**Kick-off: greeting android for visitor halls**

The exhibits team that runs our technology halls wants a life-size female android to greet visitors. It stands in one place, talks, looks at people and gestures with both arms. It does not walk. The team will set up, move and repair the figures itself. We plan 60 a year.

What it must do:
- Sixteen driven axes: head turn and nod, eyes up and down and sideways, upper lids, jaw, and five in each arm.
- Head: turn 40° and nod 15° each way.
- Arms: raise 90° forward and 50° outward, bend the elbow 100°, turn the forearm 60° each way. A hanging arm reaches the horizontal in 3 s.
- Each hand can hold 0.1 kg.
- Face, hands and bare feet look and feel like skin. The rest reads as a machine in armour.

Where it stands:
- Dry, heated halls, eight hours a day. Floors are uneven by up to 5 mm across the stand.
- No floor fixings. The stand fits in a 600 mm circle.
- Eye line 1.5 to 1.8 m above the floor.
- It passes a door 2.0 m high and 0.8 m wide with its arms hanging. One person moves it on a flat floor. Total mass is at most 70 kg.
- Visitors get close. It should not tip under a horizontal push of one fifth of its weight, applied anywhere up to 1.5 m above the floor.

What it connects to:
- The halls' 24 V DC, 750 W supply unit, which stands beside the figure, and a wired network.
- An emergency stop at the attendant's post, 4 m away. It must remove drive power, and no arm may drop freely on a stop or a power cut.

**Design reasoning**

**What the brief loads**

- Arm held out level, with masses estimated: (1.3 kg × 0.13 m + 0.7 × 0.35 + 0.35 × 0.55 + 0.1 × 0.55) × 9.81 = 6.5 N m at the shoulder.
- Forearm level: (0.7 × 0.10 + 0.35 × 0.30 + 0.1 × 0.30) × 9.81 = 2.0 N m at the elbow.
- Push: one fifth of the weight at 1.5 m needs a tipping lever of 0.2 × 1.5 = 0.30 m, whatever the figure weighs. A 600 mm circle gives that only at its very rim. This target rules the stand.

**Standing without floor fixings**

1. *Five feet join the castors.* The stand is a steel disc, 540 × 8 mm, on four levelling castors. Their pads alone lie at radius 247 mm, so the square's edges are only 175 mm from the centre. Five M8 levelling feet at radius 255 mm bring the nearest edge to 232 mm. Outriggers long enough for the push target would break the 600 mm circle.

2. *Ballast goes under the front.* The legs and spine stand behind the disc's centre. A steel plate of 210 × 300 × 20 mm, 9.2 kg after its slots, moves the centre of mass forward by about 19 mm, to an estimated 7 mm behind the centre. The slots let a driver reach the front screws of the soles.

3. *Two legs carry the frame.* Each is a 32 × 4 mm tube on a spigot in a 12 mm sole plate. The push that tips the figure, counted to the feet's outer edges, is at most 107 N at 1.5 m, straight forward. At the spigot's cable inlet this gives 107 × 1.375 / 2 = 74 N m, and about 74,000 / 510 = 145 MPa. The spigot is S355, which leaves a factor of 2.4. One leg alone would see twice that stress. Above the pelvis a 30 × 30 × 4 mm square tube carries a bent shoulder beam and the neck. A load-bearing moulded body would need large tools for 60 a year, and could not be taken off for repair.

**Joints inside a slim body**

4. *Shoulders get the large drive.* A servo rated at 4 N m cannot hold 6.5 N m. Pitch and roll use 24 V units with 250:1 gears, rated at 10 N m and 20 N m peak. The pitch servos lie end to end across the torso.

5. *Bearings take the arm, not the gear.* With the arm out at 60°, the pitch shaft sees about 7 N m. Two 6805 bearings, 13 mm apart at their centres, carry it: 7 / 0.013 = 540 N each, against a static rating above 2.5 kN. The beam's ear sees 6,700 N mm / 155 mm³ = 43 MPa at its foot, in S355.

6. *Bending joints sit in forks.* Two 5 mm cheeks hold the servo's output on one side and its rear stub, in a 688 bearing, on the other. A single cheek would put the side load on the gear's own bearing. Dowels carry the torque: at the shoulder's peak, 20 N m / 19 mm = 1,050 N on each 3 mm pin, or 149 MPa in shear.

7. *One smaller drive serves six more axes.* Upper-arm twist, elbow, neck yaw and neck pitch share a 12 V servo with a 300:1 gear.

| Axis | Needs | Rated |
|---|---|---|
| Shoulder pitch, roll | 6.5 N m | 10 N m |
| Upper-arm twist, elbow | 2.0 N m | 4 N m |
| Neck pitch, 2.5 kg head, its centre some 50 mm off the axis at 20° | about 1.2 N m | 4 N m |
| Neck yaw | friction and inertia | 4 N m |
| Forearm twist | under 0.1 N m | 1 N m |
| Eyes, lids | friction, to be tested | 0.2 N m |
| Jaw | skin stretch, to be tested | 0.6 N m |

Neck, shoulders, upper-arm twist and elbows have hard stops 4° past the software limits. Wrists and face have software limits only.

**A face that moves**

8. *One bar turns both eyes.* A micro servo on the tilting cradle swings the bar, so the eyes stay parallel. A servo for each eye would add a seventeenth drive and could squint. Tilt, lids and jaw are worked through parallelogram links, with the servos on the head's side plates.

9. *The skin is buttoned on.* A silicone face, 2 mm thick over most of the skull, has moulded buttons: ten through the skull and three through the jaw. Its hem is clamped between the skull's halves. Glue would make each repair destructive.

**Surfaces at 60 a year**

10. *Hard shells are sintered in PA12*, 3.5 mm thick on the torso and 2.2 mm on the arms. The sculpted shapes then need no tools, and screw bosses come with the print. Feet, hands and leg skins are silicone. Flat and rolled armour plates are laser-cut ABS.

**Power, leads and stopping**

11. The whole figure takes about 29 A at peak torque: 29 × 24 = 696 W. Shoulders run on 24 V, the other joints on 12 V and the face on 6 V. Servo plugs for 24 V and 12 V have different keys. Leads run down the leg tubes to a panel under the rear rim. Leads that cross shoulder, elbow or neck are held on both sides, with slack between.

12. *Resistors replace holding brakes.* Holding brakes would lengthen the pitch servos, whose cases end 9 mm from the rear neck post. A stop opens two relays in series, and one lays 2.2 ohm across the 24 V drive rail, so the shoulder motors slow the sinking arm. That resistor does not reach the elbows, which sit behind the 12 V converter and would have only gear friction to hold them. So another relay, not in the model yet, must drop out with these two: it parts the 12 V rail from its converter and lays 1 ohm across it. This draws at most 12 / 1 = 12 A, and contacts like those of the other two carry 40 A. A power cut drops the same relays. After a stop, computer and speech stay on.

**Making**

- Frame and stand: laser-cut plate, sawn tube and turned spigots, welded in jigs, then coated with threads and seats masked.
- Joints: turned housings and shafts; milled links and bridges; cheeks laser cut, with their precise holes milled in one set-up.
- Shells, skull and eye mechanism: nylon powder printing, with pivots cut to size afterwards. Eyeballs, teeth and harness straps: resin printing.
- Face: hot-cured silicone in a three-part negative with a core. Feet and hands cure cold round their inserts.
- Bought: servos, bearings, castors, feet, computer, converters, stop station, wig and sleeves.

**Assembly and service**

1. Weld foot bosses and ballast to the disc; fit castors, soles and connector panel.
2. Stand the finished legs on their spigots and lock them. Bolt on the upper frame.
3. Fit the neck drive, then each arm from the shoulder outward, then the electronics tray.
4. Build the head. Close the terminal cover, then fit the levelling feet.
5. Close the torso; fit shoulder caps, sleeves, forearm armour and hands; fit the skull front, button on the face, clamp its hem with the skull cap, and dress the figure.
6. At every site, level the disc on its castors, wind down the five feet and lock them.

For service, covers and shells unscrew after the costume is off. Wig and sleeves are held by tape that peels off.

**Check against the brief**

| Target | Verdict |
|---|---|
| 60 a year | The processes suit it, with moulds only for foam and silicone; the hours for five figures a month are still to be worked out |
| Sixteen axes | Met: 6 in neck and face + 2 × 5 in the arms |
| Talks, looks at people | Loudspeaker and microphone are in; loudness in a hall to be tested. Head and eyes turn, but nothing in the model finds people: it needs a camera, or their positions over the network |
| Head 40°, 15° | Met: 45°, 20°; past 7° of nod the chin folds the soft collar down |
| Arm 90°, 50°, 100°, 60° | Met: 110°, 60°, 115°, 70° |
| Level in 3 s | 2 s at 45°/s, plus ramps; to be tested |
| 0.1 kg in the hand | The drives have the torque, as worked above; the grip of the wired fingers is to be tested |
| Skin and armour | To be judged on the first figure |
| Eight hours a day | Holding torque is within rating; heat in the torso to be tested |
| 5 mm floor | Met: over 10 mm of thread stays engaged |
| No fixings, 600 mm circle | No fixings: met. Circle: 540 mm as drawn, but broken by the wider feet that the push needs |
| Eye line | Met: 1.65 m |
| Door | Met as drawn: 1.77 m high; the disc is the widest part, at 0.54 m |
| One person moves it | Castors are rated 50 kg each; handling to be tested |
| 70 kg | Met: 53.5 kg budget + 9.2 ballast + 0.3 feet = 63 kg; the parts add up to about 59 kg. The wider feet must stay within the 7 kg left |
| Push at 1.5 m | **Missed**: 579 N × 0.229 m / 1.5 m = 88 N, and about 85 N with the arms in their worst pose, against 116 N |
| 24 V, 750 W | Met at rated torque: 14.6 × 24 = 350 W. Not shown at peak torque: 696 W, which the 20 A breaker carries only briefly, is an estimate just 7% under the limit; the peak must be measured, and the drives' currents capped if it is higher |
| Wired network | Met: an M12 socket on the panel, with a lead to the computer |
| Stop at 4 m | Met: 5 m lead; either of two relays in series cuts the rail that feeds every drive |
| No free drop | Open: the elbows' relay and resistor must go in first, then shoulders and elbows are to be tested |

The push is the main weakness. A full 600 mm disc would add at most 30 mm of lever, and 71 mm is missing. Where visitors can lean on the shoulders, the site needs a rope barrier; a tether through the disc's 9 mm hole would need an anchor in the floor, which the brief rules out. On its wheels alone the figure tips at about 14°, so it must be rolled slowly, with the feet set 10 mm above the floor to catch it. How fast a forearm sinks against its 1 ohm is not known yet. Fingers are posed by hand on copper wires. Nothing is sealed against water.

**A push still topples it, and the arms' braking is untested**

No figure may go to a hall before the wider feet and the elbows' relay and resistor, which the model that follows lacks, are in and shoulders and elbows have passed their tests:

- *Wider feet.* The stand needs a wider ring of feet, its edges at least 0.34 m from the disc's centre: 0.30 for the push + 0.007 for the centre of mass + 0.009 for the arms' worst pose = 0.316 m, and 0.024 m in hand because both shifts are estimates. This breaks the 600 mm circle, which the exhibits team would have to give up; the ring must still pass the 0.8 m door, and the spigots must be worked out again for the higher tipping push.
- *Braked arms.* The 2.2 ohm across the 24 V drive rail has to be tested on a sinking arm, and the 1 ohm across the 12 V rail on a sinking forearm, each with 0.1 kg in the hand, after a stop and after a power cut. If either still drops freely, its joint needs a lower resistance or a holding brake.

design.py (build123d, millimetres) builds the pieces and their assembly, and ends with product, the parts list, where each made piece names the folder of its shop programs. Its other words: bodies: what moves as one, the first standing still; joins: how the copies of a body hold; joints: a tree, each at 0 in the pose drawn; loops: pins that close a linkage; cables: drawn only; order: each copy with the way it comes from, and how far; show: about six seconds of the product at work; slings: cloth or cord fast to two bodies; bends: pressed aside as the other moves; yearly: how many are made in a year; spec: the ratings, loads, sizes and flows of such a product; drives: what moves each axis; tools: tool points with their payload; tolerances: datums, sizes and fits that matter, by piece. Part 1 of 5:

FILE: design.py
"""Exhibition android: a life-size standing figure with sixteen driven axes in head, neck and arms."""
import math
from bisect import bisect
from collections import namedtuple
from functools import cache

from build123d import *


# The figure faces -y and its left is +x. Heights count from the top of the base plate.
CLEAR = {2: 2.4, 2.5: 2.9, 3: 3.4, 4: 4.5, 5: 5.5, 6: 6.6, 8: 9}  # ISO 273 medium
CAP_HEAD = {2: 3.8, 2.5: 4.5, 3: 5.5, 4: 7, 6: 10, 8: 13}  # ISO 4762
SINK_D, SUNK = 9.2, 0.12  # the countersink for an ISO 10642 M4, and how far the head lies under the face
PILOT, BITE, PILOT_DEPTH = 2.3, 10, 11.5  # thread-forming screws of 2.9: their hole, and how far they and it go into the nylon
LEAD_IN = 0.4
DOWEL_D, DOWEL_L, DOWEL_TIGHT, DOWEL_SLIP, DOWEL_PROUD = 3, 10, 2.99, 3.05, 2.5  # ISO 2338 m6, its two reamed holes, and how far it stands out of a shaft
DOWEL_SLOT = 0.8  # how much longer than wide the slots are that take up the scatter of a dowel pair's pitch

# ---- Axes
SHOULDER_X, SHOULDER_Z = 150, 1358
UPPER_ARM, FOREARM, HAND = 250, 228, 156
UPPER_TWIST, FORE_TWIST = 100, 112  # from shoulder and elbow to the faces of the twist servos
NECK_Z = 1480
EYE_X, EYE_Y, EYE_Z, EYE_R = 31, -86, 90, 13  # the head's sizes count from the neck's pitch axis
JAW_Y, JAW_Z = -30, 46
LIMITS = {"shoulder pitch": (-20, 110), "shoulder roll": (5, 60), "upper arm twist": (-45, 45), "elbow": (0, 115), "forearm twist": (-70, 70),
          "neck yaw": (-45, 45), "neck pitch": (-20, 20), "eye tilt": (-15, 15), "eye pan": (-25, 25), "lids": (-9, 36), "jaw": (0, 12)}
OVERRUN = 4  # from a software limit to its hard stop, in neck, shoulders and elbows; wrists and face have the software limit only
POSE = {"left": {"shoulder pitch": -6, "shoulder roll": 21, "upper arm twist": -9, "elbow": 45, "forearm twist": 0},
        "right": {"shoulder pitch": -2, "shoulder roll": 13, "upper arm twist": 7, "elbow": 37, "forearm twist": 0}}

# ---- Stand
BASE_D, BASE_T, BASE_Y = 540, 8, -8
CASTOR_H, CASTOR_PITCH, CASTOR_R, CASTOR_TOP = 72, 42, 218, 5  # levelling castor, size 40F
PLATE_TOP = CASTOR_H + BASE_T
RIM_FOOT_M, RIM_FOOT_PITCH, RIM_FOOT_STUD, RIM_FOOT_ROOT = 8, 1.25, 40, 10  # levelling foot as sold: its thread, and how far the stud stands out of its base and in it
RIM_FOOT_D, RIM_FOOT_H, RIM_FOOT_T, RIM_FOOT_AF, RIM_FOOT_HEX = 30, 13, 5, 14, 6  # its base, with a hexagon on top
REAR_FOOT_TURN = 20.5  # a foot stands at the rim between each two castors; at the rear two flank the plugs, this far to each side
FOOT_BOSS_D, FOOT_BOSS_H, FOOT_BOSS_THREAD, LOCK_NUT_AF, LOCK_NUT_H = 16, 36, 16, 13, 6.8
WEIGHT_W, WEIGHT_L, WEIGHT_T, WEIGHT_R, WEIGHT_Y, WEIGHT_SLOT = 210, 300, 20, 20, -95, 32  # the counterweight under the plate
SOLE_W, SOLE_T, SOLE_FRONT, SOLE_BACK = 70, 12, -65, 135
SOLE_HOLES = [(x, y) for x in (-20, 20) for y in (-45, 110)]
SPIGOT_D, SPIGOT_BORE, SPIGOT_TOP, LOCK_Z, INLET_Z, INLET_D, INLET_DEPTH = 24.44, 13, 140, 24, 45, 16, 7.4
SOLE_SEAT, TUBE_SEAT, FUNNEL_D = 20, 24.5, 21  # reamed seats of the spigot's two ends, and the lead-in for the leads
SPIGOT_PIN, SPIGOT_FOOT, TUBE_SEAT_TOP = SOLE_SEAT - 0.05, 4, SPIGOT_TOP + 3
PANEL_W, PANEL_LEG, PANEL_T, PANEL_Y, PANEL_Z, PANEL_PITCH, PANEL_PLAY = 150, 50, 3, 205, -29, 130, 0.25  # the connector panel under the plate's rear rim
CLIP_Y = 85  # a P-clip relieves the leads behind each heel
TETHER_AT, TETHER_D, SUNK_AT, SUNK_D = (-71, 234), 9, (-66, 208), 12  # two open holes behind the right heel; the plain one takes a tether
LEAD_HOLE_AT, UNDER_CLIP_AT = (99, 190), (82, 143)  # each leg's leads pass the plate in a bush, and are clipped again under it
TERMINAL_COVER, TERMINAL_EARS, TERMINAL_WALL = ((84, 105), (112, 183), (112, PANEL_Y)), ((52, 98), (98, PANEL_Y + 7)), 2.5  # half its plan, and its screws

# ---- Frame
LEG_X, LEG_Y, LEG_D, LEG_WALL, LEG_TOP = 52, 56, 32, 4, 870
HIP_T, HIP_W, HIP_FRONT, HIP_BACK = 12, 60, -78, 22
HIP_HOLES = [(x, y) for x in (-18, 18) for y in (-64, -30)]
PELVIS_Z, PELVIS_W, PELVIS_FRONT, PELVIS_BACK = LEG_TOP + HIP_T, 168, -22, 46
SPINE, SPINE_WALL, SPINE_Y, SPINE_Z = 30, 4, 25, PELVIS_Z + HIP_T
BEAM_T, BEAM_Z, BEND_R, BEAM_X, BEAM_EAR = 4, 1308, 4, 105, 32
BEAM_FRONT = ((30, -42), (85, SPINE_Y - BEAM_EAR))
BEAM_BACK = SPINE_Y + 26  # the cable guide swings past this edge
NECK_CLIP_AT = (-19, -18)  # a P-clip on the beam holds the two leads that cross the neck
NECK_BOW = ((30, 1318), (60, 1328), (76, 1356), (71, 1388), (50, 1412), (37, 1434))  # y and z of their slack behind the neck post
NECK_SPAN, NECK_TOP_W, NECK_LEG_W, NECK_TAPER = 64, 52, 28, 28
TRAY_W, TRAY_H, TRAY_T, TRAY_Z = 180, 200, 3, 1200
TRAY_SCREWS, BACK_SCREWS = (1107, 1293), (1130, 1293)

# ---- Joint servos (brushless motor, gear, absolute output encoder and bus driver in one case) and their bearings
Servo = namedtuple("Servo", "d length flange_d screw screws circle output_d output_screws output_circle rear bore seat width spacer socket_up keys")
KEYS_24V, KEYS_12V = (0,), (-3, 3)  # where the ribs stand in a socket: neither voltage's plug enters the other's
LARGE = Servo(50, 54, 58, 4, 4, 50, 28, 6, 17, 21, 25, 37, 7, 6, 7, KEYS_24V)  # bearings 6805
MEDIUM = Servo(40, 42, 48, 4, 4, 40, 23, 4, 13, 21, 20, 32, 7, 4, 7, KEYS_12V)  # bearings 6804
SMALL = Servo(32, 36, 40, 3, 4, 33, 19, 2, 10.5, 17, 17, 26, 5, 6, 10.5, KEYS_12V)  # bearings 6803
FLANGE_T, OUTPUT_H, STUB_D, STUB_L, LIP, RUN_GAP, REGISTER, SHAFT_GRIP = 11, 2, 8, 6, 2, 2.5, 1.5, 35
RING_GRIP, STUB_GRIP = 0.01, 0.002  # under the inner rings: k5 on the shafts, j5 on the servos' stubs
SOCKET_TURNS, SEAT_STEP = (135, -45), 2.5
SOCKET, BUS_PLUG = (5, 11, 3.4), (6, 14, 6)  # the plug is angled: its lead leaves along the case
PLUG_PLAY, KEY, LATCH_W, LATCH_T, BARB, LEDGE = 0.05, 1.2, 4, 0.8, 0.45, 1.7  # its latch hooks under a ledge of the socket
TIE_W, TIE_T, TIE_HEAD = 4.8, 1.2, (6, 4.3)
EAR_TIE_W, EAR_TIE_T, EAR_TIE_HEAD = 2.5, 1, (4.5, 3.5)  # through the slit of a link's ear, round its clamp screw and the leads beside it
ELBOW_LEAD, NECK_LEAD, FACE_LEAD, TWIST_TIE, TWIST_TIE_TURN = 4, 4, 5, 80, 100
ELBOW_LOOP, ELBOW_LOOP_R = 178, 22  # the elbow's lead makes a full turn between the cheeks
STOP_GROOVE, STOP_NOTCH = (8, 3), 6.2
INDEX_TURN, DOG_D, DOG_L, DOG_IN, INDEX_L = 225, 2.5, 1.25, 1.1, 6  # the case's index hole, opposite its stop screw, takes an ISO 4028 M4x6
Fork = namedtuple("Fork", "servo width thick reach screw_up screw_pitch dowel_pitch axis")
SHOULDER_FORK = Fork(LARGE, 32, 12, 30.5, 5, 10, 24, "shoulder roll")
ELBOW_FORK = Fork(MEDIUM, 28, 18, 103.5, 5, 9, 20, "elbow")
NECK_FORK = Fork(MEDIUM, 28, 18, 28, 5, 9, 20, "neck pitch")
CHEEK_T, CHEEK_R, IDLER_D, CAP_LUG, CAP_PITCH = 5, 16, 16, 20, 22  # bearing 688
IDLER_SEAT = IDLER_D + 0.1  # the bearing centres on the servo's stub, and retaining compound fills the gap
DOWEL_DEPTH = DOWEL_L - CHEEK_T + 1  # of the holes in a bridge's ends
Link = namedtuple("Link", "servo thick ring ear screw reach foot_t foot_w foot_h pitch cover index")
UPPER_LINK = Link(LARGE, 14, 29.5, 37.5, 4, UPPER_TWIST - MEDIUM.length, 7, 29, 29, MEDIUM.rear, 40, 270 - sum(LIMITS["shoulder roll"]) / 2)
FORE_LINK = Link(MEDIUM, 10, 24, 31, 3, FORE_TWIST - SMALL.length, 7, 25, 25, SMALL.rear, 61, 180 + sum(LIMITS["elbow"]) / 2)
HEAD_LINK = Link(MEDIUM, 10, 24, 31, 3, 42, 12, 34, 45, 22, 0, 180)
STEM, EAR, SLIT, STUB_HOLE = 16, 18, 5, STUB_D + 0.1
WRIST_TUBE_D, WRIST_SHAFT_END, WRIST_PIN, PALM_PIN, PALM_COLLAR = 22, 36, 29, 22, 12
ARM_LEAD, GUIDE_R, GUIDE_T, GUIDE_EYE, TIE_X = 4.5, 38, 2, (-50, -43), 48  # two leads cross each shoulder, from a tie on the servo to an eye on the bridge

WAIST_Z, ANKLE_Z, ARMHOLE_X, ARMHOLE_D, ARMHOLE_DEPTH = 1090, 152, 108, 88, 30
SHELL, COVER, LEG_SKIN, SIDE_SEAM_Y = 3.5, 2.2, 10, -5
# z, centre x, half width, front, back, fullness
LEG = ((152, 52, 30, 23, 89, 2), (250, 54.5, 35, 17, 98, 2), (320, 56.5, 43, 13, 109, 2), (395, 58.5, 52, 8, 119, 2), (460, 60, 49, 2, 110, 2),
       (510, 61.5, 45, -6, 97, 2), (560, 62, 45, -12, 91, 2), (635, 63, 48, -22, 89, 2), (705, 66, 55, -41, 88, 2), (780, 70, 63, -64, 88, 2.1),
       (845, 68, 72, -81, 96, 2.2), (900, 56, 87, -90, 102, 2.3), (950, 32, 106, -97, 96, 2.3), (1000, 7, 123, -102, 83, 2.3),
       (1040, 0, 122, -103, 73, 2.3), (1090, 0, 117, -101, 66, 2.3))
PELVIS_ROOM = ((882, 0, 100, -36, 66, 5), (950, 0, 100, -66, 68, 4), (1020, 0, 98, -76, 55, 3), (1100, 0, 92, -78, 46, 3))
FOOT = ((12, 0, 35, -88, -40, 2.6), (22, 0, 41, -95, -26, 2.6), (35, 0, 40, -85, -12, 2.5), (55, 0, 35, -65, 10, 2.3), (75, 0, 31, -49, 35, 2.2),
        (92, 0, 30, -39, 46, 2.1), (112, 0, 31, -33, 44, 2), (132, 0, 30, -31, 36, 2), (152, 0, 29, -31, 32, 2))
TOES = ((-25, -113, 10), (-8, -113, 7.5), (6, -110, 7), (19, -105, 6.5), (31, -97, 6.5))  # x, tip, radius
NAIL = 0.5  # how far a nail stands out of a finger or toe
FOOT_SKIN, HEEL_Z, SEAM, TUBE_PLAY = 7, 80, 0.1, 0.3
# z, centre x, half width, front, back, fullness, how far the sides are drawn back
TORSO = ((1090, 0, 117, -101, 66, 2.3, 0), (1140, 0, 117, -104, 67, 2.3, 0), (1190, 0, 117, -109, 76, 2.4, 2), (1240, 0, 117, -113, 87, 2.4, 6),
         (1290, 0, 119, -108, 94, 2.4, 13), (1330, 0, 124, -95, 96, 2.3, 19), (1370, 0, 128, -77, 92, 2.3, 20), (1395, 0, 124, -64, 85, 2.3, 17),
         (1410, 0, 109, -57, 78, 2.2, 14), (1422, 0, 80, -51, 67, 2.1, 9), (1432, 0, 54, -45, 59, 2, 2), (1440, 0, 39, -37, 52, 2, 0))
CUP_X, CUP_Y, CUP_Z, CUP_R, CUP_RISE = 66, -100, 1234, 63, 100
BUST_SEAM_Y = -136  # the bust's tips are printed apart and glued on, under the harness
SHELL_SCREWS = [(x * side, z) for x, z in ((86, 1125), (62, 1404)) for side in (-1, 1)]
# along the arm, radius
SHOULDER_BALL, ELBOW_BALL, TWIST_SEAM = 43, 36, 127  # the deltoid covers end just below their ring
DELTOID = ((0, SHOULDER_BALL), (-30, 42.5), (-75, 40), (-TWIST_SEAM, 38.5))
BICEPS = ((-TWIST_SEAM - 0.8, 38.5), (-160, 38), (-210, 36.5), (-UPPER_ARM, ELBOW_BALL))
FORE = ((-11, 36), (-55, 36), (-FOREARM, 24.5))
CAP = ((ARMHOLE_X + 1.5 - SHOULDER_X, 51.5), (-20, 49), (0, SHOULDER_BALL + 1 + COVER))
CAP_SLANT, CAP_CROWN, CAP_HEM, CAP_FLARE = 50, 54, -30, 0.15  # the slanted edge leans back at the crown, where the raised arm comes up to it
COVER_PLAY, FORE_RIB_Z, FORE_RIB_T = 0.3, -122, 3  # deltoid covers seat round their ring, and forearm covers by a rib round the wrist housing
CROOK_SPARE = 3  # degrees that the forearm cover stays clear of the upper arm's at the hard stop
CLOTH = 0.6
SHOULDER_SLEEVE = ((0, 45.5), (-36, 43.6), (-72, 40.3), (-TWIST_SEAM, 38.7), (-186, 38))
BICEPS_SLEEVE = ((68, 37.4), (40, 36.6), (0, 36.2))
FORE_SLEEVE = ((0, 37), (-30, 36.5), (-55, 35.8), (-68, 35.2))
# x, z, half the gap between the bosses, length
DELTOID_SCREWS = ((0, -UPPER_LINK.cover, UPPER_LINK.thick / 2, 32), (29, -78, 0, 13))
BICEPS_SCREWS = ((-16, -135, ELBOW_FORK.width / 2, 45), (16, -135, ELBOW_FORK.width / 2, 45))
FORE_SCREWS = ((0, -FORE_LINK.cover, STEM / 2, 32), (-18, -185, 0, 13), (18, -185, 0, 13))

# ---- Head: step, z of the front, rise to the back, half width, front, back, fullness, taper
HEAD = ((-87, -39, 14, 39, -39, 39, 2, 0), (-72, -24, 14, 40, -40, 40, 2, 0), (-64, -16, 17, 41, -42, 41, 2, 0), (-54, -10, 25, 41, -48, 42, 2, 0.04), (-38, -8.5, 41, 42, -66, 45, 2, 0.17),
        (-20, -8, 57, 45, -84, 49, 2, 0.28), (-9, -4.5, 60, 49, -94, 52, 2, 0.28), (0, 2, 58, 52, -98.5, 54, 2, 0.24), (28, 28, 44, 60, -105, 61, 2.15, 0.1),
        (60, 60, 28, 67, -107, 68, 2.45, 0.03), (100, 100, 12, 70, -108, 73, 2.6, 0.03), (132, 132, 4, 71, -107, 71, 2.35, 0.04), (158, 156, 0, 65, -98, 61, 2.2, 0.03),
        (186, 178, 0, 51, -80, 43, 2.1, 0.02), (214, 193, 0, 30, -55, 18, 2, 0), (242, 199, 0, 8, -28, -9, 2, 0))
NOSE = ((35, 0, 8), (40, 1.5, 6), (43, 6.5, 6), (47, 14.5, 7.5), (52, 18, 8.8), (58, 16, 9), (68, 10, 8.8), (80, 4, 8), (92, 0.8, 7.5), (108, 0, 9), (112, 0, 9))  # z, height, half width
MOUTH_Z, MOUTH_HALF, UPPER_LIP, LOWER_LIP = 29, 20, 8, 10.5
SKIN, SKULL, HEM = 2, 3, 2  # the skin is heat-cured liquid silicone, Shore A 3; its hem is clamped between the skull's halves
CHIN_PAD, CHIN_PAD_Y, CHIN_PAD_W = -3, -42, 56  # the skin under the chin is filled up to this height, to 5 thick, and folds the collar down
LID_IN, LID_OUT, LID_EDGE = 13.4, 14.4, 26
EYE_OPENING = ((-14, -1.5), (-8, 5.6), (1, 7.8), (9, 6.4), (15, 2), (8, -3.8), (0, -5.4), (-7, -4.4))
EAR_AT, EAR_SIZE = (67, -12, 80), (5, 11, 24)
MASK_EDGE = Plane((0, 20, 0), z_dir=(0, 6, 1))  # where face and skull cap meet under the wig
BUTTON_D, BUTTON_HEAD, BUTTON_T = 6, 8, 1.5  # moulded on the skin's inside, and pressed through skull and jaw
BUTTON_SPOTS, CHIN_BUTTONS = ((124, 10), (124, 32), (56, 28), (44, 12), (40, 48)), (-11, 0, 11)
# step, z, centre x, half width, front, back, fullness
WIG = ((-380, -380, -8, 120, 66, 121, 3.6), (-300, -300, -8, 126, 66, 124, 3.6), (-210, -210, -8, 128, 62, 126, 3.6), (-130, -130, -10, 127, 40, 124, 3.2),
       (-80, -80, -12, 121, 0, 116, 2.8), (-40, -40, -12, 110, -44, 100, 2.5), (0, 0, -10, 101, -80, 88, 2.3), (50, 50, -7, 95, -112, 84, 2.2), (105, 105, -4, 89, -124, 84, 2.2),
       (135, 135, -2, 84, -122, 81, 2.2), (167, 165, 0, 74, -112, 69, 2.1), (198, 190, 0, 57, -90, 49, 2), (228, 206, 0, 35, -61, 24, 2), (262, 213, 0, 6, -26, -11, 2))
WIG_ROOM = ((-390, -390, -8, 112, 72, 114, 3.6), (-210, -210, -8, 116, 70, 116, 3.6), (-130, -130, -9, 114, 50, 115, 3.2), (-80, -80, -8, 104, 10, 108, 2.8),
            (-40, -40, -4, 80, -34, 92, 2.4), (0, 0, 0, 63, -70, 74, 2.3), (50, 50, 0, 71, -106, 72, 2.4), (105, 105, 0, 77, -117, 77, 2.5), (135, 135, 0, 74, -113, 74, 2.4),
            (162, 158, 0, 67, -101, 63, 2.2), (190, 179, 0, 52, -81, 44, 2.1), (218, 193, 0, 30, -55, 18, 2), (246, 199, 0, 8, -28, -9, 2))
LOCKS = 60
HAIRLINE = ((-76, 113), (-62, 100), (-38, 70), (-10, 32), (16, -4), (52, -40), (84, -66), (103, -110), (106, -200), (106, -400))  # y, z
FRINGE = [(x, 110 + (0, 3, 1, 5)[k % 4] - x / 30) for k, x in enumerate(range(-96, 97, 6))]  # x, z
HAIR_ENDS = [(x, -378 + (0, 14, 4, 20)[k % 4]) for k, x in enumerate(range(-150, 151, 15))]

# ---- Head frame and face drives (y, z)
SIDE_X, SIDE_T = HEAD_LINK.foot_h / 2, 3
SIDE_OUTLINE = ((-18, 29), (18, 29), (30, 44), (34, 112), (26, 142), (-46, 142), (-56, 112), (-56, 48), (-38, 37))
BRACKET_SCREWS, MOUNT_SCREWS, SPACERS = ((-50, 56.5), (-41, 56.5)), ((-25, 134), (8, 134)), ((-42, 118), (26, 112))
MOUNT_FRONT, MOUNT_BACK, MOUNT_Z, MOUNT_T, SKULL_PITCH = -45, 25, 134, 12, 24
Hobby = namedtuple("Hobby", "length width ears pitch across screw hole up down end collar face spline")
MICRO = Hobby(22.8, 12.2, 32.3, 27.8, 0, 2, 2.3, 6.8, 15.9, 6.1, 4, 15, 4.8)
STANDARD = Hobby(40.4, 20, 54.5, 49.5, 10, 3, 3.4, 10, 26.7, 10.1, 1.6, 16.6, 5.9)  # the hole is the bore of its brass eyelets
EAR_T, HORN_R, ROD_T, ROD_W, PLAY = 2.5, 18, 2.5, 6.4, 0.25
Crank = namedtuple("Crank", "servo side at pivot rise")  # a horn, a link and a lever that form a parallelogram
TILT_CRANK = Crank(MICRO, -1, (-20, 84), (EYE_Y, EYE_Z), 55)
LID_CRANK = Crank(MICRO, 1, (-22, 68), (EYE_Y, EYE_Z), 35)
JAW_CRANK = Crank(STANDARD, -1, (12, 62), (JAW_Y, JAW_Z), 102)
BRACKET_HUB, CRADLE_HUB, POST_D = 3, 7.4, 6.4
PAN_AT, PAN_Z, CRADLE_T, IRIS_Y, LID_SHAFT = (5.3, 28), -10, 5, -11.2, 3
EYE_PIN, PIVOT_PLAY, ROD_HOLE, LINK_SCREW_L, LEVER_T = 2, 0.05, 3.3, 7, 4.6  # the pivots are cut to size after printing
JAW_X, JAW_T, JAW_ARCH, TEETH_H = SIDE_X + SIDE_T + 3, 4, (11, 21), 7
JAW_SEAT = 10.02  # reamed, for bearings 623 and their glue
JAW_LEVER_ROOT, JAW_LEVER_TIP, JAW_LEVER_T, JAW_WELL = 17, 8, 12.5, 13  # the lever is solid from the bearing out to the rod; tools, bearing and pivot screw pass its well
CHIN_SHELF, CHIN_SHELF_Y, ARCH_BACK = 4, -74, -84

# ---- Electrics, in the tray's plane
BOARD_T, STANDOFF_H = 1.6, 10
POWER_SIZE, POWER_AT, POWER_PITCH = (156, 100), (0, 36), (144, 90)
COMPUTER_SIZE, COMPUTER_AT, COMPUTER_PITCH, COMPUTER_OFFSET = (85, 56), (-32, -50), (58, 49), 10  # Raspberry Pi hole pattern, M2.5
AMPLIFIER_SIZE, AMPLIFIER_AT, AMPLIFIER_PITCH = (46, 34), (52, -50), 38
CONVERTERS = {"Converter 12 V": ((58, 74, 32), (-48, 40)), "Converter 6 V": ((43, 58, 22), (42, 55)), "Converter 5 V": ((32, 46, 18), (42, -20))}  # size, place
FACE_BOARD_SIZE, FACE_BOARD_PITCH, FACE_BOARD_UP = (50, 48), 36, 5
POWER_PLUGS = {"supply": (-52, -42), "stop": (-6, -44), "computer": (34, -44), "amplifier": (56, -44), "Converter 12 V": (-68, -22), "Converter 6 V": (70, 20), "Converter 5 V": (70, -20),
               "right shoulder": (-56, 45), "right arm": (-39, 44), "neck pitch": (-23, 45), "neck yaw": (-8, 45), "left arm": (10, 44), "left shoulder": (30, 45), "face": (52, 44)}
FACE_PLUGS = {"bus": (0, 17), "eye tilt": (-17.25, -18), "jaw": (-5.75, -18), "eye pan": (5.75, -18), "lids": (17.25, -18)}
MAIN_FUSE_AT, PLUG_PEGS = (-28, -42), (3, 16)  # the fuse holder stands on one peg, the 12 V converter's socket on two: off its middle, and apart
PLUG_H = 8
SPEAKER_W, SPEAKER_T, SPEAKER_PITCH, SPEAKER_Y, SPEAKER_Z = 52, 0.8, 42, 75, 1255
STOP_AT = (245, 545)  # the stop station has a 5 m lead to the attendant's post outside the rope; here it is set down behind the plate
# x on the panel, thread and its pitch, flange and nut, the plug's diameter and length
Fitting = namedtuple("Fitting", "x d pitch flange plug_d plug_l")
INLETS = {"Supply inlet": Fitting(-14, 21, 1, 29, 25, 52), "Network inlet": Fitting(18, 16, 1.5, 20, 15, 44), "Stop inlet": Fitting(46, 16, 1.5, 20, 15, 44)}
BREAKER, BREAKER_BODY, NUT_T = Fitting(-46, 12, 1, 16, 5, 17), (18, 35, 41), 4

# ---- Emergency stop station, as sold
STOP_A = 68  # box, square
STOP_H = 53  # box height, without the button
STOP_BASE_H = 27  # height of the grey base
STOP_WALL = 2.5  # wall thickness
STOP_FIX_X = 40  # fixing holes apart, across
STOP_FIX_Y = 54  # fixing holes apart, top to bottom
STOP_FIX = 4.5  # fixing hole
STOP_ENTRY = 20.4  # cable entry hole, top and bottom
STOP_GLAND = 24  # length of the M20 gland in the lower entry; the other stays shut
STOP_COLLAR = 29.5  # collar diameter
STOP_COLLAR_H = 11  # collar height
STOP_HEAD = 40  # mushroom head diameter
STOP_HEAD_H = 19  # head height
STOP_RISE = 39  # head's top above the lid
STOP_TRAVEL = 5  # travel to the latch

# ---- P-clip, as sold
CLIP_D = 7  # its bore, which squeezes two leads side by side
CLIP_W = 12  # width of the steel band
CLIP_T = 0.8  # thickness of the band
CLIP_LINER = 1.5  # thickness of the rubber under the band
CLIP_BEND = 1.5  # inner radius of the upper leg's bend
CLIP_HOLE = 5.3  # screw hole
CLIP_HX = 12  # from the bundle's axis to the screw
CLIP_END = 18  # from the bundle's axis to the legs' end
CLIP_RUN = 4.36  # straight rubber on the lower leg
CLIP_ARC = 278  # how far the rubber goes round the loop
CLIP_LEGS, CLIP_AXIS = 2 * CLIP_T + 0.2, CLIP_T + CLIP_LINER + CLIP_D / 2  # heights of the screw's seat and of the bundle's axis
CLIP_WIDE = 14.4  # width over the rubber

# ---- Hand: z, half thickness, front, back, fullness; fingers: y and z of root and tip, radius at the root
PALM = ((-90, 5, -31, 30, 3.4), (-80, 10.5, -37, 37, 3.4), (-55, 13, -37, 36, 3), (-30, 15.5, -31, 29, 2.4), (-8, 16, -22, 22, 2), (10, 16.5, -21, 21, 2))
CURL, THUMB_IN = 22, 13
FINGERS = ((-25, -70, -31, -148, 7.8), (-8, -70, -9, -HAND, 7.8), (9, -70, 12, -150, 7.5), (25, -66, 33, -134, 7), (-17, -20, -58, -92, 10.5))
WIRE_D, WIRE_L, WIRE_IN = 2, 72, 12

# ---- Costume
SHEET, RIVET_D, RIVET_HOLE, RIVET_SLACK, STUD_BITE = 1.5, 3, 3.3, 0.15, 8
COLLAR_R, COLLAR_H, COLLAR_GAP, COLLAR_BAND = 47, 40, 4, (0, 18)  # the stiff band ends with the neck ring, under the chin's reach
BEAD = 2.4
COLLAR = Pos(0, 2, 1431) * Rot(X=8)
# A plate is cut flat and rolled hot: half its outline, the radius under the stack, its layer in the stack, its holes and its slots
Plate = namedtuple("Plate", "outline radius layer holes slots", defaults=((),))
KNEE_RIVETS, KNEE_STUDS = ((41, 102), (51, 87), (37, 74), (47, 56)), ((16, 0),)
KNEE_PLATE = Plate(((0, -6), (24, -6), (27, 8), (42, 9), (63, 76), (42, 130), (38, 135), (0, 135)), 50, 0, KNEE_RIVETS + KNEE_STUDS, (((20, 108), (15, 86), 5.5),))
KNEE_FACING = Plate(((0, 6), (43, 8), (64, 76), (43, 129), (20, 58), (0, 58)), 50, 1, KNEE_RIVETS)
ELBOW_SCALE = 0.9
CHEST_STUDS, CHEST_RIVETS = ((0, -98), (45, -6)), ((0, -52), (13, -26))
CHEST_BACKING = Plate(((0, -114), (56, 0), (0, 0)), 0, 0, CHEST_STUDS + CHEST_RIVETS)
CHEST_PLATE = Plate(((0, -108), (52, -2), (0, -2)), 0, 1, CHEST_STUDS + CHEST_RIVETS)
CHEST_FACING = Plate(((4, -64), (23, -24), (20, -19), (0, -19)), 0, 2, CHEST_RIVETS)
WAIST_BOSSES, WAIST_RIVETS, FACING_RIVETS = ((82, 58),), ((96, 46), (60, 44)), ((0, 14), (25, 28), (0, 56), (23, 59))
WAIST_BACKING = Plate(((0, 0), (16, 3), (34, 16), (58, 34), (105, 38), (105, 86), (0, 86)), 170, 0, WAIST_BOSSES + WAIST_RIVETS + FACING_RIVETS)
WAIST_PLATE = Plate(((0, 3), (15, 6), (32, 19), (57, 37), (102, 41), (102, 86), (0, 86)), 170, 1, WAIST_BACKING.holes)
TAB_RIVETS = ((14, 100),)
WAIST_FACING = Plate(((0, 5), (14, 8), (31, 21), (36, 38), (32, 46), (34, 64), (45, 74), (45, 84), (29, 88), (18, 116), (0, 116)), 170, 2, FACING_RIVETS + TAB_RIVETS,
                     (((12, 77), (27, 77), 3.5), ((12, 41), (27, 41), 3.5)))
HIP_RIVETS, STRAP_RIVETS = ((0, -10), (29, -9), (31, -19), (13, -88), (0, -158), (11, -150)), ((41, -28),)
HIP_BACKING = Plate(((0, -176), (19, -156), (21, -86), (36, -58), (55, -32), (36, 0), (0, 0)), 0, 0, HIP_RIVETS + STRAP_RIVETS)
HIP_PLATE = Plate(((0, -171), (16, -155), (18, -85), (33, -56), (51, -32), (34, -3), (0, -3)), 0, 1, HIP_BACKING.holes)
BUCKLE_TURN, SLIDER_TURN, STRAP_STUDS = 81, 108, (34, 70)
STRAP_W, STRAP_CRANK, STRAP_LINE = 12, -7.5, ((29, 980), (42, 1003), (58, 1036), (90, 1052), (180, 1014), (230, 968), (270, 952), (305, 970), (331, 980))  # turn, z
# Guards and harness, as level and half the turn that they cover, or turn and the levels between which they lie
SHIN_GUARD = ((155, 168), (470, 168), (505, 168))
SHIN_FACING = ((156, 125), (212, 118), (250, 74), (290, 44), (330, 29), (380, 23), (445, 24), (482, 25))
CALF_FACING, CALF_TURN = ((303, 3), (335, 27), (385, 43), (435, 32), (484, 3)), 86
SHIN_LEAN, SHIN_POINT = 1.5, 478
LACED = 0.5  # how far its lace draws a forearm guard closer than the cover
SHIN_RIVETS, CALF_RIVETS, GUARD_RIVETS = ((458, 0), (377, 0), (272, -28), (272, 28), (170, 0), (170, -112), (170, 112), (200, -108), (200, 108)), ((375, -28), (322, 0)), [(z, side * turn) for z, turn in ((498, 64), (486, 54)) for side in (-1, 1)]
LACE_D, EYELET_D, SHIN_EYELETS = 2, 4, [(z, 180 + 22 * (-1) ** k) for k, z in enumerate(range(180, 481, 50))]
GUARD, GUARD_GAP, GUARD_STAND, GUARD_FACING = (-56, -218), 38, 0.8, (-80, -216, 72)
GUARD_STUDS, LACE_STUDS = [(z, 180 + 60 * side) for z in (-92, -128, -168, -202) for side in (-1, 1)], [(z, 54 * side) for z in (-72, -135, -198) for side in (-1, 1)]
HOOK_PRONG = (5, 0)
KEEPER, CUFF_TRIM, BUCKLE = (20, 9), 6, (22, 13)
CUFF_RIVETS = [(z, 180 + 68 * side) for z in (-63, -74) for side in (-1, 1)]
HARNESS = ((0, 1178, 1282), (8, 1162, 1284), (20, 1148, 1292), (36, 1144, 1302), (52, 1146, 1298), (64, 1160, 1280), (76, 1195, 1250))
HARNESS_GAP, HARNESS_STUDS = 1.0, ((1156, 42), (1215, 71))
HARNESS_RIVETS, HARNESS_SLOTS = ((1158, 19), (1181, 5), (1190, 64), (1258, 66)), ((1158, 53), (1167, 54))
TRIM_TURN, CUP_RIBS, TRIM_RIVETS = 26, (-22, 14), ((1282, 26), (1286, 34), (1282, 42))
YOKE, YOKE_STUDS = ((1306, 24, 56), (1350, 38, 56), (1403, 44, 58)), ((1316, 38), (1392, 50))
HOSE_D, HOSE_TOP, HOSE_FOOT = 12, (0, -130, 1284), (0, -143, 1163)


# ======== Sculpted surfaces. A skin is a function of a level and a turn (degrees from the front toward +x) that gives a point.

@cache
def slopes(rows):
    rates = [[(v - u) / (b[0] - a[0]) for u, v in zip(a, b)] for a, b in zip(rows, rows[1:])]
    return [rates[0], *([2 * p * q / (p + q) if p * q > 0 else 0 for p, q in zip(a, b)] for a, b in zip(rates, rates[1:])), rates[-1]]


@cache
def row_at(rows, level):
    """The sizes at a level, on curves through the rows that never overshoot them, and run straight on past the ends."""
    inside = min(max(level, rows[0][0]), rows[-1][0])
    k = min(bisect([r[0] for r in rows], inside), len(rows) - 1) - 1
    h = rows[k + 1][0] - rows[k][0]
    t = (inside - rows[k][0]) / h
    return [(1 + 2 * t) * (1 - t) ** 2 * a + t * (1 - t) ** 2 * h * p + t * t * (3 - 2 * t) * b + t * t * (t - 1) * h * q + (level - inside) * (q if t else p)
            for a, b, p, q in zip(rows[k], rows[k + 1], slopes(rows)[k], slopes(rows)[k + 1])][1:]


def sin(angle):
    return math.sin(math.radians(angle))


def cos(angle):
    return math.cos(math.radians(angle))


def polar(radius, angle, about=(0, 0)):
    return about[0] + radius * cos(angle), about[1] + radius * sin(angle)


def spaced(first, last, steps):
    return [first + (last - first) * k / steps for k in range(steps + 1)]


def all_round(count, front=1.0):
    """Turns once round; front under 1 crowds them toward the front."""
    return [180 * (front * u + (1 - front) * u ** 3) for u in spaced(-1, 1, count)[:-1]]


def both_sides(half):
    """A symmetric outline, or set of places, from its half."""
    return [*half, *((-x, y) for x, y in reversed(half) if x)]


def blend(a, b, width):
    """The larger of two sizes, with the corner between them rounded."""
    return max(a, b) + max(width - abs(a - b), 0) ** 3 / (6 * width ** 2)


def mound(x, z, wide, high, power=1.0):
    return math.exp(-((x / wide) ** 2 + (z / high) ** 2) ** power)


def oval(turn, x, half, front, back, fullness, drawn_back=0):
    reach = (abs(sin(turn)) ** fullness + abs(cos(turn)) ** fullness) ** (-1 / fullness)
    across, along = reach * sin(turn), reach * cos(turn)
    return x + half * across, (front + back) / 2 - (back - front) / 2 * along + drawn_back * across ** 2


def upright(rows):
    return lambda z, turn: (*oval(turn, *row_at(rows, z)), z)


def normal(skin, level, turn):
    u = [a - b for a, b in zip(skin(level, turn + 0.5), skin(level, turn - 0.5))]
    v = [a - b for a, b in zip(skin(level + 0.8, turn), skin(level - 0.8, turn))]
    n = [u[1] * v[2] - u[2] * v[1], u[2] * v[0] - u[0] * v[2], u[0] * v[1] - u[1] * v[0]]
    return tuple(c / math.hypot(*n) for c in n)


def lifted(skin, by):
    return lambda level, turn: tuple(p + by * n for p, n in zip(skin(level, turn), normal(skin, level, turn)))


def spot(skin, level, turn, by=0.0):
    """A place on a skin, with z pointing out of it."""
    return Plane(lifted(skin, by)(level, turn), z_dir=normal(skin, level, turn)).location


def flat_ends(rings):
    """The first and last ring of points pressed flat, so that a loft can be capped there."""
    for k in (0, -1):
        points = [Vector(p) for p in rings[k]]
        centre = sum(points, Vector()) / len(points)
        up = sum(((a - centre).cross(b - centre) for a, b in zip(points, points[1:] + points[:1])), Vector()).normalized()
        rings[k] = [p - up * (p - centre).dot(up) for p in points]
    return rings


def curve(points, closed=False):
    return Edge.make_spline([Vector(p) for p in points], periodic=closed, parameters=list(range(len(points) + closed)))


def body(skin, levels, turns=tuple(all_round(24)), strips=1, ridged=False):
    """The solid inside a skin: smooth all round, or with a ridge at each turn."""
    rings = flat_ends([[skin(level, turn) for turn in turns] for level in levels])
    parted = lambda edge: Wire([edge.trim(k / strips, (k + 1) / strips) for k in range(strips)] if strips > 1 else [edge])
    return Solid.make_loft([Wire.make_polygon(ring) if ridged else parted(curve(ring, True)) for ring in rings])


def layer(skin, grid, under, over):
    """A sheet that follows a skin between two distances from it, over rows of (level, turn)."""
    n = len(grid[0])
    rings = flat_ends([[*(lifted(skin, over)(*at) for at in row), *(lifted(skin, under)(*at) for at in reversed(row))] for row in grid])
    return Solid.make_loft([Wire([curve(r[:n]), Edge.make_line(r[n - 1], r[n]), curve(r[n:]), Edge.make_line(r[-1], r[0])]) for r in rings])


leg_skin, foot_skin = upright(LEG), upright(FOOT)


def shin_skin(z, turn):
    """The lower leg stood upright, so that both legs wear the same guard."""
    return (*oval(turn, 0, *row_at(LEG, z)[1:]), z - ANKLE_Z)


def strap_skin(across, bearing):
    """Both hips along the line of the hip strap, by the bearing from the figure's axis."""
    fold = abs((bearing + 180) % 360 - 180)
    z, low, high = row_at(STRAP_LINE, bearing % 360)[0] + across, -30, 210
    for _ in range(30):
        x, y, _ = leg_skin(z, (low + high) / 2)
        low, high = ((low + high) / 2, high) if 90 + math.degrees(math.atan2(y, x)) < fold else (low, (low + high) / 2)
    return math.copysign(x, sin(bearing)), y, z


def torso_skin(z, turn):
    """The rib cage, swelling into two round cups."""
    x, y = oval(turn, *row_at(TORSO, z))
    reach = math.hypot(x, y)
    above = max(z - CUP_Z, 0) / CUP_RISE
    cup_y = CUP_Y + 34 * above ** 2
    along = (abs(x) * CUP_X + y * cup_y) / reach
    chord = CUP_R ** 2 * (1 - above ** 2) - min(z - CUP_Z, 0) ** 2 - (CUP_X ** 2 + cup_y ** 2 - along ** 2)
    cup = along + (math.sqrt(chord) if chord > 900 else 15 + chord / 60)
    swell = blend(reach, cup, 32 + 60 * above ** 2) / reach
    return x * swell, y * swell, z


def head_skin(step, turn):
    """Head and neck with eye sockets and muzzle, but without the soft features. The sections slope like the jaw line."""
    z, rise, half, front, back, fullness, taper = row_at(HEAD, step)
    x, y = oval(turn, 0, half, front, back, 2 + (fullness - 2) * (1 + cos(turn)) / 2)
    x, z = x * (1 - taper * cos(turn)), z + rise * (y - front) / (back - front)
    if abs(turn) < 90:
        y += 7 * mound(abs(x) - 27, z - 92, 17, 13) - 5.5 * mound(x, z - 32, 22, 14)
    return x, y, z


def lips(x, z):
    full = mound(x, 0, 0.72 * MOUTH_HALF, 1, 1.5)
    above = z - MOUTH_Z
    high = (UPPER_LIP * (1 - 0.2 * mound(x, 0, 3.5, 1)) if above > 0 else LOWER_LIP) * (0.25 + 0.75 * full)
    return full * (6 * mound(0, above, 1, high, 1.8) - 3 * mound(0, above, 1, 2.2))


def face_skin(step, turn):
    """The head with nose, lips, chin, cheeks and lids."""
    x, y, z = head_skin(step, turn)
    if abs(turn) < 90:
        side = abs(x)
        ridge, wide = row_at(NOSE, min(max(z, NOSE[0][0]), NOSE[-1][0]))
        nose = ridge * (0.8 * mound(x, 0, wide, 1, 1.1) + 0.2 * mound(x, 0, 2 * wide, 1)) + 3.5 * mound(side - 11, z - 49.5, 5, 5.5, 1.2)
        y -= nose + lips(x, z) + 3 * mound(x, z - 4, 14, 10) + 3.5 * mound(side - 35, z - 60, 20, 19) - 0.7 * mound(x, z - 39, 2.8, 3)
        lid = (LID_OUT + 2) ** 2 - 0.75 * (side - EYE_X) ** 2 - (z - EYE_Z) ** 2
        y = -blend(-y, (math.sqrt(lid) if lid > 36 else 3 + lid / 12) - EYE_Y, 6)
    return x, y, z


def hair(rows, locks=0.0):
    """The wig's outside, waved into locks, or the room inside it."""
    def skin(step, turn):
        z, x, half, front, back, fullness = row_at(rows, step)
        wave = locks * min(half / 80, 1) * (cos(LOCKS * turn) * (1 + 0.5 * sin(7 * turn)) + cos(13 * turn))
        return (*oval(turn, x, half + wave, front - wave, back + wave, fullness), z)
    return skin


TORSO_LEVELS = (*spaced(WAIST_Z, 1150, 5)[:-1], *spaced(1150, 1395, 35)[:-1], *spaced(1395, 1440, 12))
TORSO_TURNS = tuple(all_round(84, 0.6))
HEAD_LEVELS = (*spaced(-84, 0, 14)[:-1], *spaced(0, 128, 16), *spaced(137, 242, 9))
FACE_LEVELS = (*spaced(-87, -2, 17), 2, 5.5, 8.5, 11, 13, *spaced(14.5, 56.5, 28), 58.5, 61, 64, 67, *spaced(70, 110, 16), 113, 117, 123, 131, *spaced(141, 242, 9))


@cache
def head_body(depth):
    """The solid that lies this deep under the head's skin."""
    return body(lifted(head_skin, -depth), (HEAD[0][0] - 2 - depth, *HEAD_LEVELS), all_round(44, 0.65))


# ======== Features. Each works in the BuildPart that calls it.

CUT = Mode.SUBTRACT


def boss(d, low, high, places=((0, 0),), mode=Mode.ADD):
    """Cylinders along z of each place."""
    with Locations(*places), Locations((0, 0, (low + high) / 2)):
        Cylinder(d / 2, high - low, mode=mode)


def bore(d, low, high, places=((0, 0),)):
    boss(d, low, high, places, CUT)


def countersink(places):
    """Through holes for countersunk M4 screws in the frame's sheet, from each place down."""
    with Locations(*places):
        CounterSinkHole(CLEAR[4] / 2, SINK_D / 2, BEAM_T, 90)


def block(x, y, z, mode=Mode.ADD):
    """A box between two values on each axis."""
    with Locations(tuple(sum(span) / 2 for span in (x, y, z))):
        Box(*(abs(b - a) for a, b in (x, y, z)), mode=mode)


def prism(plane, points, low, high, radius=0):
    """An outline, with its corners rounded, extruded between two distances from a plane."""
    with BuildSketch(plane.offset(low)) as outline:
        Polygon(*points, align=None)
        if radius:
            fillet(outline.vertices(), radius)
    return Solid.extrude(outline.sketch.face(), plane.z_dir * (high - low))


def frame(origin, z, x=None):
    return Plane(origin, x_dir=x, z_dir=z).location


def along_x(points, x=0, way=1):
    return [frame((x, y, z), (way, 0, 0)) for y, z in points]


def along_y(points, y=0, way=1):
    return [frame((x, y, z), (0, way, 0)) for x, z in points]


def hole_circle(d, count, start=0):
    return [polar(d / 2, start + 360 * k / count) for k in range(count)]


def hole_square(wide, high=None, about=(0, 0)):
    return sorted({(about[0] + i * wide / 2, about[1] + j * (wide if high is None else high) / 2) for i in (-1, 1) for j in (-1, 1)})


def rims(part, *circles):
    """The round edges about the z axis at the given (diameter, z)."""
    return [e for e in part.edges().filter_by(GeomType.CIRCLE) if any(abs(e.radius - d / 2) + (e.arc_center - Vector(0, 0, z)).length < 0.01 for d, z in circles)]


# ======== Standard parts and bought units

def shank(d, length, point=0.0):
    with Locations((0, 0, -length)):
        Cone(0.1 * d if point else 0.39 * d, d / 2, point or min(0.12 * d, 0.6), align=(Align.CENTER, Align.CENTER, Align.MIN))
    boss(d, (point or min(0.12 * d, 0.6)) - length, 0)


def hex_socket(flats, low, high):
    add(prism(Plane.XY, hole_circle(flats / cos(30), 6), low, high), mode=CUT)


def dome(d, rim, high, flat=0.0):
    """A round head that stands on z = 0."""
    with BuildPart() as head:
        with BuildSketch(Plane.XZ):
            with BuildLine():
                Polyline((d / 2, rim), (d / 2, 0), (0, 0), (0, high), *([(flat / 2, high)] if flat else []))
                SagittaArc((flat / 2, high), (d / 2, rim), (0.14 if flat else 0.25) * (high - rim))
            make_face()
        revolve(axis=Axis.Z)
    return head.part


def make_cap_screw(d, length):  # ISO 4762
    with BuildPart() as screw:
        boss(CAP_HEAD[d], 0, d)
        chamfer(screw.edges().sort_by(Axis.Z)[-1], d / 10)
        shank(d, length)
        hex_socket({2: 1.5, 2.5: 2, 3: 2.5, 4: 3, 6: 5, 8: 6}[d], 0.45 * d, d)
    return screw.part


def make_button_screw(d, length):  # ISO 7380
    with BuildPart() as screw:
        add(dome({3: 5.7, 4: 7.6, 5: 9.5}[d], d / 12, 0.55 * d, 0.8 * d))
        shank(d, length)
        hex_socket({3: 2, 4: 2.5, 5: 3}[d], 0.22 * d, d)
    return screw.part


def make_countersunk_screw(d, length):  # ISO 10642
    with BuildPart() as screw:
        Cone(d / 2, 1.12 * d, 0.62 * d, align=(Align.CENTER, Align.CENTER, Align.MAX))
        shank(d, length)
        hex_socket({4: 2.5, 8: 5}[d], -0.44 * d, 0)
    return screw.part

def make_index_screw():  # ISO 4028
    with BuildPart() as screw:
        boss(DOG_D, 0, DOG_L)
        boss(4, DOG_L, INDEX_L)
        hex_socket(2, INDEX_L - 1.5, INDEX_L)
    return screw.part


def make_tapping_screw(d, length):  # ISO 7049
    with BuildPart() as screw:
        add(dome(1.9 * d, 0.48 * d, 0.83 * d, 1.25 * d))
        shank(d, length, 0.8 * d)
        with Locations((0, 0, 0.83 * d)), PolarLocations(0, 2, angular_range=180):
            Box(d, d / 5, 0.9 * d, mode=CUT)
    return screw.part


def make_link_screw():
    with BuildPart() as screw:
        boss(5, 0, 1.5)
        shank(2, LINK_SCREW_L)
        boss(3, -ROD_T - 2 * PLAY, 0)
        hex_socket(1.5, 0.4, 2)
    return screw.part


def make_cap_rivet(layers):
    with BuildPart() as rivet:
        add(dome(8, 0.5, 2.8))
        boss(RIVET_D, -layers * SHEET - RIVET_SLACK, 0)
        boss(4.6, -layers * SHEET - RIVET_SLACK - 0.4, -layers * SHEET - RIVET_SLACK)
    return rivet.part


def make_dome_stud(layers):
    with BuildPart() as stud:
        add(dome(8, 0.5, 2.8))
        shank(2.9, STUD_BITE + layers * SHEET, 1.5)
        hex_socket(1.5, 1.2, 3)
    return stud.part


def make_pin(d, length, edge):
    with BuildPart() as pin:
        boss(d, 0, length)
        chamfer(pin.edges().filter_by(GeomType.CIRCLE), edge)
    return pin.part


def make_sleeve(inside, outside, length):
    with BuildPart() as sleeve:
        boss(outside, 0, length)
        bore(inside, 0, length)
    return sleeve.part


def make_inner_ring(inside, outside, width):
    return make_sleeve(inside, inside + 0.32 * (outside - inside), width)


def make_outer_ring(inside, outside, width):
    with BuildPart() as ring:
        boss(outside, 0, width)
        bore(inside + 0.32 * (outside - inside) + 0.1, 0, width)
        bore(outside - 0.32 * (outside - inside), -0.3, 0.3, [(0, 0, 0), (0, 0, width)])  # shields
    return ring.part


def output_holes(servo):
    return hole_circle(servo.output_circle, servo.output_screws, 180 / servo.output_screws)


def output_dowels(servo):
    return hole_square(servo.bore - 2 * DOWEL_D, 0)


def radial(radius, turn, z=0):
    return frame((*polar(radius, turn), z), (*polar(1, turn), 0), (0, 0, 1))


def grip_depth(servo):
    """From a bending joint's servo face to the middle of the ring that grips it."""
    return (servo.length + 1 - OUTPUT_H) / 2


def sockets(servo):
    """Where the bus goes in and out."""
    return [radial(servo.d / 2, turn, servo.socket_up - servo.length) for turn in SOCKET_TURNS]


def plug_nose(keys, play):
    """What enters a socket, with a groove for each of its ribs."""
    wide, long, deep = SOCKET
    with BuildPart() as nose:
        Box(wide - 2 * play, long - 2 * play, deep, align=(Align.CENTER, Align.CENTER, Align.MAX))
        with Locations(*((-wide / 2, y) for y in keys)):
            Box(2 * (KEY + play), KEY + 2 * play, 2 * deep, mode=CUT)
    return nose.part


def make_servo_case(servo):
    with BuildPart() as case:
        boss(servo.d, -servo.length, 0)
        boss(servo.flange_d, -FLANGE_T, 0)
        boss(servo.seat - 0.06, 0, OUTPUT_H - 0.2)
        boss(STUB_D + STUB_GRIP, -servo.length - STUB_L, -servo.length)
        chamfer(rims(case, (servo.d, -servo.length), (servo.flange_d, 0), (STUB_D + STUB_GRIP, -servo.length - STUB_L)), 0.6)
        bore(servo.output_d + 0.2, -6.1, OUTPUT_H)
        bore(servo.screw, 1 - FLANGE_T, 0, hole_circle(servo.circle, servo.screws))
        bore(3, -servo.length, 7 - servo.length, hole_square(servo.rear))
        with Locations(*sockets(servo)):
            add(plug_nose(servo.keys, 0), mode=CUT)
            block((0, SOCKET[0] / 2 + BARB + 0.1), (-LATCH_W / 2 - 0.2, LATCH_W / 2 + 0.2), (-SOCKET[2], -LEDGE), CUT)
        bore(DOG_D + 0.05, -DOG_IN - 0.6, 1, [radial(servo.d / 2, INDEX_TURN, -grip_depth(servo))])
    return case.part


def make_bus_plug(keys):
    face, deep, half = SOCKET[0] / 2 - PLUG_PLAY, SOCKET[2], LATCH_W / 2
    root, catch = BUS_PLUG[2] - 1.2, -LEDGE - PLUG_PLAY
    with BuildPart() as plug:
        add(plug_nose(keys, PLUG_PLAY))
        Box(*BUS_PLUG, align=(Align.CENTER, Align.CENTER, Align.MIN))
        chamfer(plug.edges().group_by(Axis.Z)[-1], 0.7)
        block((face - 2 * LATCH_T, BUS_PLUG[0]), (-half - 0.4, half + 0.4), (-deep, root), CUT)  # room for the latch to give
        add(prism(Plane.XZ, [(face, root), (face - LATCH_T, root), (face - LATCH_T, -deep), (face - 0.1, -deep), (face + BARB, catch - 0.3), (face + BARB, catch), (face, catch)], -half, half))
    return plug.part


def closed_tie(held, wide, thick, head):
    """A cable tie drawn tight round circles (x, y, diameter), with its head on the highest."""
    with BuildPart() as tie:
        with BuildSketch() as band:
            for over, mode in ((thick, Mode.ADD), (0, CUT)):
                for (x, y, d), (u, v, e) in zip(held, held[1:] + held[:1]):
                    out = math.degrees(math.atan2(v - y, u - x) - math.acos((d - e) / 2 / math.hypot(u - x, v - y)))
                    Polygon((x, y), polar(d / 2 + over, out, (x, y)), polar(e / 2 + over, out, (u, v)), (u, v), align=None, mode=mode)
                    with Locations((x, y)):
                        Circle(d / 2 + over, mode=mode)
            with Locations((0, max(y + d / 2 for _, y, d in held) + 0.2)):
                Rectangle(head[0], head[1] + thick, align=(Align.CENTER, Align.MIN))
        extrude(band.faces().sort_by(SortBy.AREA)[-1], wide / 2, both=True)
    return tie.part


def make_cable_tie(servo, lead, count):
    """Round a servo and the leads that lie on it."""
    leads = [(((count - 1) / 2 - k) * (lead + 0.1), (servo.d + lead) / 2 - 0.2, lead) for k in range(count)]
    return closed_tie([(0, 0, servo.d), *leads], TIE_W, TIE_T, TIE_HEAD)


def ear_leads(link):
    """The leads that are tied beside a link's ear: how far each lies from the link's middle plane, and its diameter."""
    face = link.thick / 2
    return {UPPER_LINK: [(face + ARM_LEAD / 2, ARM_LEAD), (face + 1.5 * ARM_LEAD, ARM_LEAD)], FORE_LINK: [(face + ELBOW_LEAD / 2, ELBOW_LEAD)],
            HEAD_LINK: [(-face - FACE_LEAD / 2, FACE_LEAD), (face + NECK_LEAD / 2, NECK_LEAD)]}[link]


def make_ear_tie(link):
    row = [(0, off, d) for off, d in sorted([(0, link.screw), *ear_leads(link)])]
    with BuildPart() as tie:
        with Locations(frame((0, ear_radius(link), 0), (1, 0, 0), (0, 1, 0))):
            add(closed_tie(row + row[-2:0:-1], EAR_TIE_W, EAR_TIE_T, EAR_TIE_HEAD))
    return tie.part


def make_servo_output(servo):
    with BuildPart() as output:
        boss(servo.output_d, -6, OUTPUT_H)
        bore(3, OUTPUT_H - 7, OUTPUT_H, output_holes(servo))
        hole, slot = output_dowels(servo)
        bore(DOWEL_SLIP, OUTPUT_H - 6, OUTPUT_H, [hole])
        with BuildSketch(Plane.XY.offset(OUTPUT_H)), Locations(slot):  # a radial slot takes up the scatter of the dowels' pitch
            SlotCenterToCenter(DOWEL_SLOT, DOWEL_SLIP)
        extrude(amount=-6, mode=CUT)
    return output.part


def ear_holes(servo):
    return hole_square(servo.pitch, servo.across, (servo.end - servo.length / 2, 0))


def make_hobby_case(servo):
    middle = servo.end - servo.length / 2
    with BuildPart() as case:
        block((servo.end - servo.length, servo.end), (-servo.width / 2, servo.width / 2), (-servo.down, servo.up))
        fillet(case.edges().filter_by(Axis.Z), 1)
        block((middle - servo.ears / 2, middle + servo.ears / 2), (-servo.width / 2, servo.width / 2), (0, EAR_T))
        bore(servo.hole, 0, EAR_T, ear_holes(servo))
        boss(11.6, servo.up, servo.up + servo.collar)
        bore(servo.spline + 0.2, servo.up - 1, servo.up + servo.collar)
    return case.part


def make_hobby_output(servo):
    with BuildPart() as output:
        with BuildSketch(Plane.XY.offset(servo.face)):
            SlotCenterPoint((HORN_R / 2, 0), (HORN_R, 0), 5.5)
        extrude(amount=-3)
        boss(servo.spline + 2.4, servo.up + servo.collar + 0.3, servo.face)
        boss(servo.spline, servo.up - 0.9, servo.face)
        bore(1.6, 0, servo.face, [(HORN_R, 0)])
    return output.part


def make_castor():
    with BuildPart() as castor:
        add(prism(Plane.XY, hole_circle(55 / cos(45), 4, 45), -CASTOR_TOP, 0, 6))
        bore(6.5, -CASTOR_TOP, 0, hole_square(CASTOR_PITCH))
        boss(42, -14, -CASTOR_TOP)
        add(prism(Plane.XZ, ((-30, -13), (36, -13), (46, -30), (46, -56), (-30, -56)), -15.5, 15.5, 5))
        boss(42, -10, 10, along_y([(-18, 24 - CASTOR_H)]))  # the wheel, lifted off the floor by the pad
        boss(10, 6 - CASTOR_H, -50, [(25, 0)])
        boss(34, -CASTOR_H, 9 - CASTOR_H, [(29, 0)])
    return castor.part


def make_rim_foot_stud():
    with BuildPart() as stud:
        boss(RIM_FOOT_M, -RIM_FOOT_ROOT, RIM_FOOT_STUD)
        chamfer(rims(stud, (RIM_FOOT_M, RIM_FOOT_STUD)), 0.6 * RIM_FOOT_PITCH)
    return stud.part


def make_rim_foot_base():
    top = RIM_FOOT_T - RIM_FOOT_H
    with BuildPart() as base:
        boss(RIM_FOOT_D, -RIM_FOOT_H, top)
        fillet(rims(base, (RIM_FOOT_D, top)), 0.4 * RIM_FOOT_T)
        chamfer(rims(base, (RIM_FOOT_D, -RIM_FOOT_H)), 0.6)
        with Locations((0, 0, top)):
            Cone(0.36 * RIM_FOOT_D, 0.58 * RIM_FOOT_AF, -RIM_FOOT_HEX - top, align=(Align.CENTER, Align.CENTER, Align.MIN))
        add(prism(Plane.XY, hole_circle(RIM_FOOT_AF / cos(30), 6), -RIM_FOOT_HEX, 0))
        bore(RIM_FOOT_M, -RIM_FOOT_ROOT, 0)
    return base.part


def make_lock_nut():  # ISO 4032
    with BuildPart() as nut:
        add(prism(Plane.XY, hole_circle(LOCK_NUT_AF / cos(30), 6), 0, LOCK_NUT_H))
        bore(RIM_FOOT_M, 0, LOCK_NUT_H)
    return nut.part


def make_computer():
    with BuildPart() as computer:
        with BuildSketch():
            RectangleRounded(*COMPUTER_SIZE, 3)
        extrude(amount=BOARD_T)
        bore(2.7, 0, BOARD_T, hole_square(*COMPUTER_PITCH, (COMPUTER_OFFSET, 0)))
        for y in (-12, 4):
            block((-44, -26), (y - 6.5, y + 8), (BOARD_T, 16))  # network and USB
        block((-18, 18), (-16, 16), (BOARD_T, 5))
        with Locations((0, 0, 9)), GridLocations(4, 0, 9, 1):
            Box(1.5, 32, 8)  # heat sink
        block((COMPUTER_OFFSET - 25, COMPUTER_OFFSET + 25), (22, 27), (BOARD_T, 10))  # pin header
    return computer.part


def make_amplifier():
    with BuildPart() as amplifier:
        with BuildSketch():
            RectangleRounded(*AMPLIFIER_SIZE, 2)
        extrude(amount=BOARD_T)
        bore(3.2, 0, BOARD_T, hole_square(AMPLIFIER_PITCH, 0))
        block((-6, 6), (-5, 5), (BOARD_T, 7))
        for y in (-13, 13):
            block((-12, 12), (y - 3, y + 3), (BOARD_T, 10))
    return amplifier.part


def converter_holes(size, about=(0, 0)):
    return hole_square(0, size[1] + 10, about)


def make_converter(size):
    wide, long, high = size
    with BuildPart() as converter:
        block((-wide / 2, wide / 2), (-long / 2, long / 2), (0, high))
        with Locations((0, 0, high)), GridLocations(6, 0, wide // 6 - 1, 1):
            Box(3, long, 10, mode=CUT)
        with BuildSketch():
            SlotOverall(long + 20, 12, rotation=90)
        extrude(amount=3)
        bore(CLEAR[3], 0, 3, converter_holes(size))
    return converter.part


def make_speaker():
    with BuildPart() as speaker:
        with BuildSketch():
            RectangleRounded(SPEAKER_W, SPEAKER_W, 5)
        extrude(amount=-SPEAKER_T)
        bore(CLEAR[3], -SPEAKER_T, 0, hole_square(SPEAKER_PITCH))
        with Locations((0, 0, -9)):
            Cone(15, 24, 18)
        boss(40, -32, -18)
        with Locations((0, 0, -5)):
            Cone(7, 22, 10, mode=CUT)
    return speaker.part


def make_stop_base():
    with BuildPart() as base:
        with BuildSketch():
            RectangleRounded(STOP_A, STOP_A, 5)
        extrude(amount=STOP_BASE_H)
        with BuildSketch(Plane.XY.offset(STOP_WALL)):
            RectangleRounded(STOP_A - 2 * STOP_WALL, STOP_A - 2 * STOP_WALL, 5 - STOP_WALL / 2)
        extrude(amount=STOP_BASE_H, mode=Mode.SUBTRACT)
        with GridLocations(STOP_FIX_X, STOP_FIX_Y, 2, 2):
            Cylinder(STOP_FIX / 2, 4 * STOP_WALL, mode=Mode.SUBTRACT)
        entry = along_y([(0, STOP_BASE_H / 2)], -STOP_A / 2, -1)
        boss(STOP_ENTRY, 0, STOP_GLAND, entry)
        bore(5.2, -STOP_WALL, STOP_GLAND, entry)
    return base.part
